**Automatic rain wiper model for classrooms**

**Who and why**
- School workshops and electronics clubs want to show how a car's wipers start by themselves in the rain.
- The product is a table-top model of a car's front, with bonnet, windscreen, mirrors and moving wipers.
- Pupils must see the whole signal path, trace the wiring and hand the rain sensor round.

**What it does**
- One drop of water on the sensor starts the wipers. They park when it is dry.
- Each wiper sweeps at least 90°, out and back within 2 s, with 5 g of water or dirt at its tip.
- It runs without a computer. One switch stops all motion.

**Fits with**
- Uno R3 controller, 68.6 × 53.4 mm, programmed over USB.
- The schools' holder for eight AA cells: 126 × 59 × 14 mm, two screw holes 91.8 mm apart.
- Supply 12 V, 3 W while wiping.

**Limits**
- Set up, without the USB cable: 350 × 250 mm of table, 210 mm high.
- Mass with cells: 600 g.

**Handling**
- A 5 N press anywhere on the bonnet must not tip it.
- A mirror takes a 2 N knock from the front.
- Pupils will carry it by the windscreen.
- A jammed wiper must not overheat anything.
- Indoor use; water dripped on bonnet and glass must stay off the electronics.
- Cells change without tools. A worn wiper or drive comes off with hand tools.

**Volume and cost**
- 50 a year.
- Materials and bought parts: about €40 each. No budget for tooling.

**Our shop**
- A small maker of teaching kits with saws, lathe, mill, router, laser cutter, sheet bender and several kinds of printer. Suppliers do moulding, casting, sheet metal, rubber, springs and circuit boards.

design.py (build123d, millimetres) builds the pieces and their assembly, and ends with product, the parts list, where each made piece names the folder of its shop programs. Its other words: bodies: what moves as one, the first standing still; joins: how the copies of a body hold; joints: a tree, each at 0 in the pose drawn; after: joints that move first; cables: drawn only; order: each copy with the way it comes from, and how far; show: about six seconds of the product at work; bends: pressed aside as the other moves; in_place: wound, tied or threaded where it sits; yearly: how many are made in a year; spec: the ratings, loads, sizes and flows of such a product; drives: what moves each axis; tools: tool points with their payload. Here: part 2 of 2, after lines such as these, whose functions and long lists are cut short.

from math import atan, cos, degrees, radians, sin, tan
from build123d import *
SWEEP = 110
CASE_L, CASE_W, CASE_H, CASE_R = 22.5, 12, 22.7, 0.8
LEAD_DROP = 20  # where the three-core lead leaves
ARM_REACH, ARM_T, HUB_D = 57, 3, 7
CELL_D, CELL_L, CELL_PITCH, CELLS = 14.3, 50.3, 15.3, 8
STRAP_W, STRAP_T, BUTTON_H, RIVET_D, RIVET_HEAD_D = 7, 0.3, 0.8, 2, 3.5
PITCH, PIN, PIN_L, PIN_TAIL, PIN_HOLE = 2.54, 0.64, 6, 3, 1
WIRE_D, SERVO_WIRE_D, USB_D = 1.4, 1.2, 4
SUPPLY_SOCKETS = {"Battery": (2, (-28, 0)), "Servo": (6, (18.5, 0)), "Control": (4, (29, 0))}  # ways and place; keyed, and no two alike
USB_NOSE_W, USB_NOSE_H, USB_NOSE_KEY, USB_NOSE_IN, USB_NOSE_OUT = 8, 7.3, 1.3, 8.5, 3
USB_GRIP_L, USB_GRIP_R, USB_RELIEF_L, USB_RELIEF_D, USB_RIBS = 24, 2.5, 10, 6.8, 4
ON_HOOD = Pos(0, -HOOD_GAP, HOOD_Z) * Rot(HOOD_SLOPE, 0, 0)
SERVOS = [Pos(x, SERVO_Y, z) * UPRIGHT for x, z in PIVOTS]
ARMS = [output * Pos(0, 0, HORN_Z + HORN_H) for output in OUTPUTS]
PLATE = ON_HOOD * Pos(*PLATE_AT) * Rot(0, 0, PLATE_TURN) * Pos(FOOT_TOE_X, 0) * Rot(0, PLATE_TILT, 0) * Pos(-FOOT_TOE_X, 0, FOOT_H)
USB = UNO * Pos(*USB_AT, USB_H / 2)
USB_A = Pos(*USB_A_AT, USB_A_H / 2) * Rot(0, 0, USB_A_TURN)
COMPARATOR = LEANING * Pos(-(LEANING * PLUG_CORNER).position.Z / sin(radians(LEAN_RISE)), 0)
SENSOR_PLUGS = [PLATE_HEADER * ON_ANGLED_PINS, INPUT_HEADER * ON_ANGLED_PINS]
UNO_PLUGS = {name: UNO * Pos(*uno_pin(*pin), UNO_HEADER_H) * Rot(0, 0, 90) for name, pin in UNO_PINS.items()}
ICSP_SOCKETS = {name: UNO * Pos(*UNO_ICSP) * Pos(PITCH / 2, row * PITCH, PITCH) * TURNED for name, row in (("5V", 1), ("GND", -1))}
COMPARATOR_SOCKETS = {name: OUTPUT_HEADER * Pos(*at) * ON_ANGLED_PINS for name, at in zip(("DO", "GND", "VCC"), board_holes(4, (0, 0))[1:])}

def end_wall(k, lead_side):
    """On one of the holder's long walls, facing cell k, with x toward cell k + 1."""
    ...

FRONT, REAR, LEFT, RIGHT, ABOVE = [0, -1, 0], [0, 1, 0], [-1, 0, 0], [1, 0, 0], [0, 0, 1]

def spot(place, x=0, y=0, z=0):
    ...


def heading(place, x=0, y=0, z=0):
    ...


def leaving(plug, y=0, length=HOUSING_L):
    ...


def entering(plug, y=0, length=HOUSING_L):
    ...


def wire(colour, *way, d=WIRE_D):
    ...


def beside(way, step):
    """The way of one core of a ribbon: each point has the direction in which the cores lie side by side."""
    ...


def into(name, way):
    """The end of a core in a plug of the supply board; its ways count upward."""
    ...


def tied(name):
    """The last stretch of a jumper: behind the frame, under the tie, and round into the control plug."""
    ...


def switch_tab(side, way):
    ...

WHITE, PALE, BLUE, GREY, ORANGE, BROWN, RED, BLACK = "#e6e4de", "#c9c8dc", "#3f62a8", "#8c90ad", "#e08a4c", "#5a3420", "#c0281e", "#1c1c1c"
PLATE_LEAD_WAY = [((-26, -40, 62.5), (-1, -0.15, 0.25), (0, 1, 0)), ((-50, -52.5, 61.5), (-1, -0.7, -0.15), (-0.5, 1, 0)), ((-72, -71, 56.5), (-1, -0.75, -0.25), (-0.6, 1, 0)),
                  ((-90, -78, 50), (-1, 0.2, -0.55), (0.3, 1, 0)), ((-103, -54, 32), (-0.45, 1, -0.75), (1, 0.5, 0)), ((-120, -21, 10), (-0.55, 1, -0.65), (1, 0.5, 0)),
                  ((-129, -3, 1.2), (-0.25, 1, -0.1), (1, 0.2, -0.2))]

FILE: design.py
# Each servo lead dips before it rises to the plug, so that drops fall off it
SERVO_LEAD_WAYS = [[((-55, 27, 67), (-0.1, 0.5, -1), (0, 1, 0.5)), ((-49, 35.5, 47), (0.5, 0.3, -1), (0.3, 1, 0.4)), ((-38, 35, 32), (1, -0.3, -0.7), (0.6, 0.3, 0.8)), ((-24, 29, 31), (1, -0.4, 0.5), (-0.3, 0.2, 1))],
                   [((-13, 30, 68), (0, 1, -0.3), (-0.7, 0.2, 0.7)), ((-8, 37, 57), (0.5, 0, -1), (-0.9, 0, -0.4)), ((-1, 33, 43), (0, -0.3, -1), (-1, 0, 0)), ((-11, 30, 36.5), (-1, -0.1, 0.5), (0.4, 0, 0.9))]]

# Rails and signals
#   12 V, 1 A: eight AA cells > power switch in the red lead > battery plug > supply board (1.1 A fuse, reverse diode, step-down converter)
#   5.4 V rail, 2 A: the converter, which feeds everything; it shuts off under 7.6 V at the cells, 0.95 V each
#   Servos, 5 V or more: rail > a 0.3 A resettable fuse each > servo plug > each servo's own bridge, motor and potentiometer
#   (0.25 A moving; a jammed one draws 0.7 A and trips its fuse)
#   4.7 V logic, 60 mA: rail > blocking diode > control plug > white jumpers > the controller's 5 V and GND > white and grey jumpers > comparator board (12 mA)
#   USB, 5 V, 0.5 A: loads the program, and feeds only controller and comparator board; the model runs without it
#   Rain: sensing plate > pale two-core lead > comparator board > blue jumper > pin D7, low when wet
#   Pulses: D9 (left) and D10 (right) > orange jumpers > control plug > supply board (pull-downs) > servo plug, which takes both servos' leads
#   Stop: the power switch, behind the frame's right side, cuts the cells off, and with them both drives
#   Program: while D7 is low both arms go up and back in step, a degree every 8 ms, and then park. A horn goes on in steps of
#   17 degrees, so each servo's park pulse is trimmed once, before the arms go on, until the horns stand at the park angles
cables = [
    *[wire(colour, leaving(SENSOR_PLUGS[0], side * PITCH / 2), *beside(PLATE_LEAD_WAY, side * 0.55 * WIRE_D), entering(SENSOR_PLUGS[1], side * PITCH / 2)) for side, colour in ((-1, WHITE), (1, PALE))],
    wire(WHITE, leaving(UNO_PLUGS["5V"]), ((-139.5, 41, 48), (0.05, 0.15, 1)), ((-133.5, 54, 59), (0.5, 1, 0)), ((-132, 68, 42), (0, 0.2, -1)), entering(COMPARATOR_SOCKETS["VCC"])),
    wire(GREY, leaving(ICSP_SOCKETS["GND"]), ((-115.5, 65, 44.5), (0, 0, 1)), ((-121.3, 69, 51.5), (-1, 0.6, 0)), ((-128, 72, 42.5), (-0.25, 0, -1)), entering(COMPARATOR_SOCKETS["GND"])),
    wire(BLUE, leaving(UNO_PLUGS["D7"]), ((-137, 86, 38), (0.7, -0.3, 1)), ((-127, 80, 48), (1, -0.8, 0)), ((-122, 72, 37), (-0.15, -0.4, -1)), entering(COMPARATOR_SOCKETS["DO"])),
    wire(ORANGE, leaving(UNO_PLUGS["D9"]), ((-138, 81, 35), (1, -0.3, 0.3)), ((-121, 82, 37), (1, -0.1, 0.1)), ((-103, 67, 44), (1, -0.8, 0.2)), *tied("LEFT")),
    wire(ORANGE, leaving(UNO_PLUGS["D10"]), ((-140, 80, 37), (1, -0.2, 0.3)), ((-121, 82, 38.6), (1, -0.1, 0.1)), ((-103, 67, 45.6), (1, -0.8, 0.2)), *tied("RIGHT")),
    wire(WHITE, leaving(ICSP_SOCKETS["5V"]), ((-110, 68, 29), (1, -0.5, 0.5)), ((-95, 57, 35), (1, -0.6, 0.2)), *tied("5V")),
    wire(WHITE, leaving(UNO_PLUGS["GND"]), ((-131, 43, 33.5), (1, 0.4, 0.15)), ((-103, 48, 34.5), (1, 0, 0.08)), *tied("GND")),
    *[wire(colour, (spot(servo, -CASE_W / 2, core * SERVO_WIRE_D, -LEAD_DROP), (-1, 0, 0)), *beside(way, core * 1.5 * SERVO_WIRE_D), into("Servo", middle + core), d=SERVO_WIRE_D)
      for servo, middle, way in zip(SERVOS, (1, 4), SERVO_LEAD_WAYS) for core, colour in ((-1, BROWN), (0, RED), (1, ORANGE))],
    wire(RED, (spot(end_wall(0, True), 0, STRAP_W / 2, 1), ABOVE), ((60, 29, 28), (1, -0.8, 0)), ((73, 9, 23), (0.2, -1, -0.1)), ((76, -13, 24), (0, -1, 0.3)), ((76, -22, 32), ABOVE),
         switch_tab(-1, REAR)),
    wire(RED, switch_tab(1, FRONT), ((74, -27, 35), (-0.2, 0, -1)), ((71, -14, 21), (-0.1, 1, -0.2)), ((69.5, 9, 21), (-0.2, 1, 0.3)), ((56, 24, 35), (-1, 0.6, 0.5)), ((37, 30, 41), (-1, 0, 0)),
         into("Battery", 1)),
    wire(BLACK, (spot(end_wall(CELLS - 1, True), 0, STRAP_W / 2, 1), ABOVE), ((-46, 30, 27), (1, -0.4, 0)), ((-15, 28, 24), RIGHT), ((19, 30, 27), (1, 0.2, 0.5)), ((27, 30, 34), (0.2, -0.4, 1)),
         into("Battery", 0)),
    wire("#3d7fb5", (spot(USB, -USB_NOSE_OUT - USB_GRIP_L - USB_RELIEF_L), heading(USB, -1)), ((-262, 61, 3), (-1, 0.05, 0)), ((-285, 39, 2), (0, -1, 0)),
         (spot(USB_A, -USB_GRIP_L - USB_RELIEF_L), heading(USB_A, 1)), d=USB_D),
]


def copies(name, count, first=1):
    return [f"{name}-{k}" for k in range(first, first + count)]


GREY_SHEET, GREY_PRINT, PALE_PRINT, RED_PRINT, BLACK_PLASTIC = "#9da3a2 plastic", "#a3a9a8 plastic", "#b0b5b4 plastic", "#c8281a plastic", "black plastic"
SERVO = "SG90 9 g micro servo with potentiometer, 4.8 to 6 V, 0.12 N m"
HOLDER_NAME = "battery holder 8 x AA, 12 V 2.5 Ah, with leads"
UNO_NAME = "Arduino Uno R3 controller, 5 V 0.25 W"
UNO_PARTS = ["Controller-1", "Controller USB socket-1", *copies("Controller capacitor", 2), *copies("Controller crystal", 2), *copies("Controller lamp", 2), "Controller reset button-1"]
HOLDER_PARTS = ["Cell holder-1", *copies("Holder link", CELLS - 1), "Holder plus contact-1", "Holder minus spring-1"]
CONTROLLER_JUMPERS = [*copies("Jumper plug", 5), *copies("Jumper socket", 2, 4)]
SUPPLY_PARTS = [f"{name} socket-1" for name in SUPPLY_SOCKETS]
WIPERS = ("left wiper", "right wiper")

product = {
    "name": "Table-top teaching model",
    "yearly": 50,
    "pieces": {
        "Hood": {"folder": "hood", "material": "ABS", "finish": GREY_SHEET},
        "Frame": {"folder": "frame", "material": "ABS", "finish": GREY_SHEET},
        "Mirror": {"folder": "mirror", "material": "ABS", "finish": GREY_SHEET},
        "Pane": {"folder": "pane", "material": "acrylic", "finish": "clear"},
        "Title strip": {"folder": "title_strip", "material": "card", "finish": "white card"},
        "Mirror stalk": {"folder": "mirror_stalk", "material": "PETG", "finish": GREY_PRINT},
        "Hood key": {"folder": "hood_key", "material": "PETG", "finish": GREY_PRINT},
        "Servo bracket": {"folder": "servo_bracket", "material": "PETG", "finish": GREY_PRINT},
        "Wiper arm": {"folder": "wiper_arm", "material": "PETG", "finish": PALE_PRINT},
        "Wiper lip": {"folder": "wiper_lip", "material": "rubber EPDM", "finish": "#a3a9a8 rubber"},
        "Keyhole seal": {"folder": "keyhole_seal", "material": "rubber EPDM", "finish": "#a3a9a8 rubber"},
        "Support": {"folder": "support", "material": "PETG", "finish": RED_PRINT},
        "Sensing plate": {"folder": "sensing_plate", "material": "FR4", "finish": "#bc8464 plastic"},
        "Comparator board": {"folder": "comparator_board", "material": "FR4", "finish": "#1f5fa8 plastic"},
        "Supply board": {"folder": "supply_board", "material": "FR4", "finish": "#1f7a3d plastic"},
        "Servo case": {"bought": SERVO, "material": "PC", "finish": "#14367a plastic", "grams": 8.7},
        "Servo output": {"bought": SERVO, "material": "acetal (POM)", "finish": "white plastic", "grams": 0.3},
        "Horn": {"bought": "single horn for a 21-tooth servo spline", "material": "PA6", "finish": "white plastic", "grams": 0.2},
        "Horn screw": {"bought": "TAPPING 2x8"},
        "Hub cap": {"bought": "self-adhesive vinyl cover dot, 1/4 inch", "material": "PVC", "finish": PALE_PRINT, "grams": 0.01},
        "Servo screw": {"bought": "TAPPING 2x8"},
        "Board screw": {"bought": "TAPPING 2x8"},
        "Bracket screw": {"bought": "TAPPING 2.9x9.5"},
        "Holder screw": {"bought": "TAPPING 2.9x9.5"},
        "Plate foot": {"bought": "FOOT 6x1"},
        "Cable tie": {"bought": "cable tie 2.5 x 100", "material": "PA6", "finish": "white plastic", "grams": 0.15},
        "Cell": {"bought": "CELL AA", "grams": 23},
        "Cell holder": {"bought": HOLDER_NAME, "material": "PP", "finish": BLACK_PLASTIC, "grams": 22},
        "Holder link": {"bought": HOLDER_NAME, "material": "spring steel", "finish": "nickel", "grams": 0.4},
        "Holder plus contact": {"bought": HOLDER_NAME, "material": "spring steel", "finish": "nickel", "grams": 0.2},
        "Holder minus spring": {"bought": HOLDER_NAME, "material": "spring steel", "finish": "nickel", "grams": 0.2},
        **{f"{name} socket": {"bought": f"JST XH {ways}-way socket B{ways}B-XH-A, 3 A", "material": "PA6", "finish": "white plastic", "grams": round(0.15 * ways, 1)} for name, (ways, _) in SUPPLY_SOCKETS.items()},
        **{f"{name} plug": {"bought": f"JST XH {ways}-way plug XHP-{ways}, 3 A", "material": "PA6", "finish": "white plastic", "grams": round(0.1 * ways, 1)} for name, (ways, _) in SUPPLY_SOCKETS.items()},
        "Power switch": {"bought": "SWITCH rocker"},
        "Sensor header": {"bought": "angled pin header 1 x 2, 2.54 mm", "material": "brass C260", "finish": BLACK_PLASTIC, "grams": 0.15},
        "Output header": {"bought": "angled pin header 1 x 4, 2.54 mm", "material": "brass C260", "finish": BLACK_PLASTIC, "grams": 0.3},
        "Sensor plug": {"bought": "2-way crimp plug, 2.54 mm", "material": "PA6", "finish": BLACK_PLASTIC, "grams": 0.3},
        "Jumper socket": {"bought": "1-way female jumper plug, 2.54 mm", "material": "PA6", "finish": BLACK_PLASTIC, "grams": 0.15},
        "Jumper plug": {"bought": "1-way male jumper plug, 2.54 mm", "material": "PA6", "finish": BLACK_PLASTIC, "grams": 0.15},
        "Controller": {"bought": UNO_NAME, "material": "FR4", "finish": "#1e2024 plastic", "grams": 19},
        "Controller USB socket": {"bought": UNO_NAME, "material": "steel DC01", "finish": "nickel", "grams": 3.5},
        "Controller capacitor": {"bought": UNO_NAME, "material": "aluminium 1050-H14", "finish": "aluminium", "grams": 0.4},
        "Controller crystal": {"bought": UNO_NAME, "material": "steel DC01", "finish": "nickel", "grams": 0.5},
        "Controller lamp": {"bought": UNO_NAME, "material": "PC", "finish": "#ff2a2a plastic", "grams": 0.01},
        "Controller reset button": {"bought": UNO_NAME, "material": "steel DC01", "finish": "nickel", "grams": 0.3},
        "USB B shell": {"bought": "USB type B cable plug, 5 V 0.5 A", "material": "steel DC01", "finish": "nickel", "grams": 2},
        "USB B plug": {"bought": "USB type B cable plug, 5 V 0.5 A", "material": "PVC", "finish": "#3d7fb5 plastic", "grams": 4},
        "USB A shell": {"bought": "USB type A cable plug, 5 V 0.5 A", "material": "steel DC01", "finish": "nickel", "grams": 2},
        "USB A plug": {"bought": "USB type A cable plug, 5 V 0.5 A", "material": "PVC", "finish": "#3d7fb5 plastic", "grams": 4},
    },
    "bodies": {"body": ["Support-1"], **{name: [f"{piece}-{k}" for piece in ("Servo output", "Horn", "Horn screw", "Wiper arm", "Wiper lip", "Hub cap")] for k, name in enumerate(WIPERS, 1)}},
    "joins": [
        # Two-part epoxy, which joins the unlike plastics and doesn't fog the pane; cyanoacrylate for the lips and, before the pane goes in, the keyhole seals; title strip, hub caps and feet are self-adhesive
        ["Frame-1", "Servo bracket-1", "glue"], ["Pane-1", "Frame-1", "glue"], ["Title strip-1", "Pane-1", "glue"],
        *[[seal, "Frame-1", "glue"] for seal in copies("Keyhole seal", 2)],
        *[[piece, "Hood-1", "glue"] for piece in ("Frame-1", *copies("Support", 2), *copies("Hood key", 2))],
        *[[key, "Frame-1", "glue"] for key in copies("Hood key", 2)],
        *[[stalk, other, "glue"] for k in (1, 2) for stalk in copies("Mirror stalk", 2, 2 * k - 1) for other in ("Frame-1", f"Mirror-{k}")],
        *[[f"Wiper arm-{k}", f"{piece}-{k}", "glue"] for piece in ("Wiper lip", "Hub cap") for k in (1, 2)],
        *[[foot, "Sensing plate-1", "glue"] for foot in copies("Plate foot", 2)],
        ["Cable tie-1", "Servo bracket-1", "tie"],
        *[[cell, "Cell holder-1", "snap"] for cell in copies("Cell", CELLS)],
        *[[part, "Supply board-1", "solder"] for part in SUPPLY_PARTS],
        ["Power switch-1", "Servo bracket-1", "snap"],
        ["Sensor header-1", "Sensing plate-1", "solder"], ["Sensor header-2", "Comparator board-1", "solder"], ["Output header-1", "Comparator board-1", "solder"],
        *[[piece, "Hood-1", "rests"] for piece in ("Sensor header-1", *copies("Plate foot", 2))],
        # The comparator board leans on the controller, held by its leads alone
        *[[f"{name} plug-1", f"{name} socket-1", "press"] for name in SUPPLY_SOCKETS], ["USB B shell-1", "Controller USB socket-1", "press"],
        *[[f"Sensor plug-{k}", f"Sensor header-{k}", "press"] for k in (1, 2)],
        *[[socket, "Output header-1", "press"] for socket in copies("Jumper socket", 3)],
        *[[plug, "Controller-1", "press"] for plug in CONTROLLER_JUMPERS],
    ],
    "joints": [
        {"name": WIPERS[0], "type": "hinge", "on": "body", "moves": WIPERS[0], "at": spot(SERVOS[0]), "axis": FRONT, "range": [0, SWEEP]},
        {"name": WIPERS[1], "type": "hinge", "on": "body", "moves": WIPERS[1], "at": spot(SERVOS[1]), "axis": FRONT, "range": [0, SWEEP], "after": {WIPERS[0]: SWEEP}},  # the left arm parks over it, and need only keep step or lead
    ],
    "drives": [{"joint": name, "by": [f"Servo case-{k}", f"Servo output-{k}"], "rated": 0.12, "peak": 0.125, "speed": 500, "brake": False} for k, name in enumerate(WIPERS, 1)],
    "bends": [*[[lip, other] for lip in copies("Wiper lip", 2) for other in ("Frame-1", "Pane-1")], *[[f"Keyhole seal-{k}", f"Servo case-{k}"] for k in (1, 2)]],
    "tools": [{"on": f"Wiper arm-{k}", "at": spot(place, ARM_REACH), "payload_kg": 0.005} for k, place in enumerate(ARMS, 1)],  # the arms carry nothing: 5 g is an allowance
    "cables": cables,
    "order": [
        {"put": copies("Support", 2)},
        {"put": ["Servo bracket-1"], "from": REAR, "travel": 40},
        {"put": copies("Bracket screw", 4), "from": REAR, "travel": 30},
        *[{"put": [f"Servo case-{k}", f"Servo output-{k}"], "from": REAR, "travel": 40} for k in (1, 2)],
        {"put": copies("Servo screw", 4), "from": REAR, "travel": 30},
        {"put": ["Power switch-1"], "from": REAR, "travel": 25},  # its leads are soldered on before the hood covers them
        {"group": "screen", "steps": [
            {"put": ["Frame-1"]},
            {"put": copies("Keyhole seal", 2), "from": FRONT, "travel": 20},
            {"put": ["Pane-1"], "from": REAR, "travel": 20},
            {"put": ["Title strip-1", *copies("Mirror stalk", 4)], "from": FRONT, "travel": 20},
            {"put": copies("Mirror", 2), "from": REAR, "travel": 20}]},
        {"put": ["@screen"], "from": FRONT, "travel": 100},  # the servos' bosses centre it
        {"put": ["Hood-1"], "path": [heading(ON_HOOD, y=-5), [0, -30, 30]]},  # set down on its glue, then pushed the last 5 into the frame
        {"put": copies("Hood key", 2), "from": FRONT, "travel": 20},
        {"group": "supply", "steps": [{"put": ["Supply board-1"]}, {"put": SUPPLY_PARTS, "from": REAR, "travel": 15}]},
        {"put": ["@supply"], "from": REAR, "travel": 40},
        {"put": copies("Board screw", 4), "from": REAR, "travel": 30},
        {"put": HOLDER_PARTS, "from": ABOVE, "travel": 30},
        {"put": copies("Holder screw", 2), "from": ABOVE, "travel": 30},
        *[{"put": [f"{name} plug-1"], "from": REAR, "travel": 20} for name in SUPPLY_SOCKETS],
        {"put": ["Cable tie-1"], "in_place": "tied"},
        {"put": UNO_PARTS, "from": ABOVE, "travel": 30},
        *[{"put": [plug], "from": ABOVE, "travel": 20} for plug in CONTROLLER_JUMPERS],
        {"group": "comparator", "steps": [
            {"put": ["Comparator board-1"]},
            {"put": ["Sensor header-2", "Output header-1"], "from": heading(COMPARATOR, z=1), "travel": 10},
            {"put": ["Sensor plug-2"], "from": heading(COMPARATOR, -1), "travel": 15},
            *[{"put": [socket], "from": heading(COMPARATOR, 1), "travel": 15} for socket in copies("Jumper socket", 3)]]},
        {"put": ["@comparator"], "from": ABOVE, "travel": 40},
        {"group": "sensor", "steps": [
            {"put": ["Sensing plate-1"]},
            {"put": ["Sensor header-1", *copies("Plate foot", 2)], "from": heading(PLATE, z=-1), "travel": 10},
            {"put": ["Sensor plug-1"], "from": heading(PLATE, -1), "travel": 15}]},
        {"put": ["@sensor"], "from": ABOVE, "travel": 30},
        {"put": copies("Cell", CELLS), "from": ABOVE, "travel": 20},  # they are changed the same way, with no tool
        {"put": ["USB B shell-1", "USB B plug-1"], "from": heading(USB, -1), "travel": 20},
        {"put": ["USB A shell-1", "USB A plug-1"], "from": ABOVE, "travel": 20},
        {"put": copies("Horn", 2), "from": FRONT, "travel": 20},  # once the program has parked the servos
        *[step for k, name in enumerate(WIPERS, 1) for step in (
            {"group": name, "steps": [{"put": [f"Wiper arm-{k}"]}, {"put": [f"Wiper lip-{k}"], "from": REAR, "travel": 10}]},
            {"put": [f"@{name}"], "from": FRONT, "travel": 20})],
        {"put": copies("Horn screw", 2), "from": FRONT, "travel": 20},
        {"put": copies("Hub cap", 2), "from": FRONT, "travel": 20},
    ],
    "show": [{"light": True, "seconds": 0.6}, *[{"move": dict.fromkeys(WIPERS, angle), "seconds": 0.9} for angle in (SWEEP, 0) * 3]],
    "spec": {"grams": 510, "volts": 12, "watts": 3.6},
}
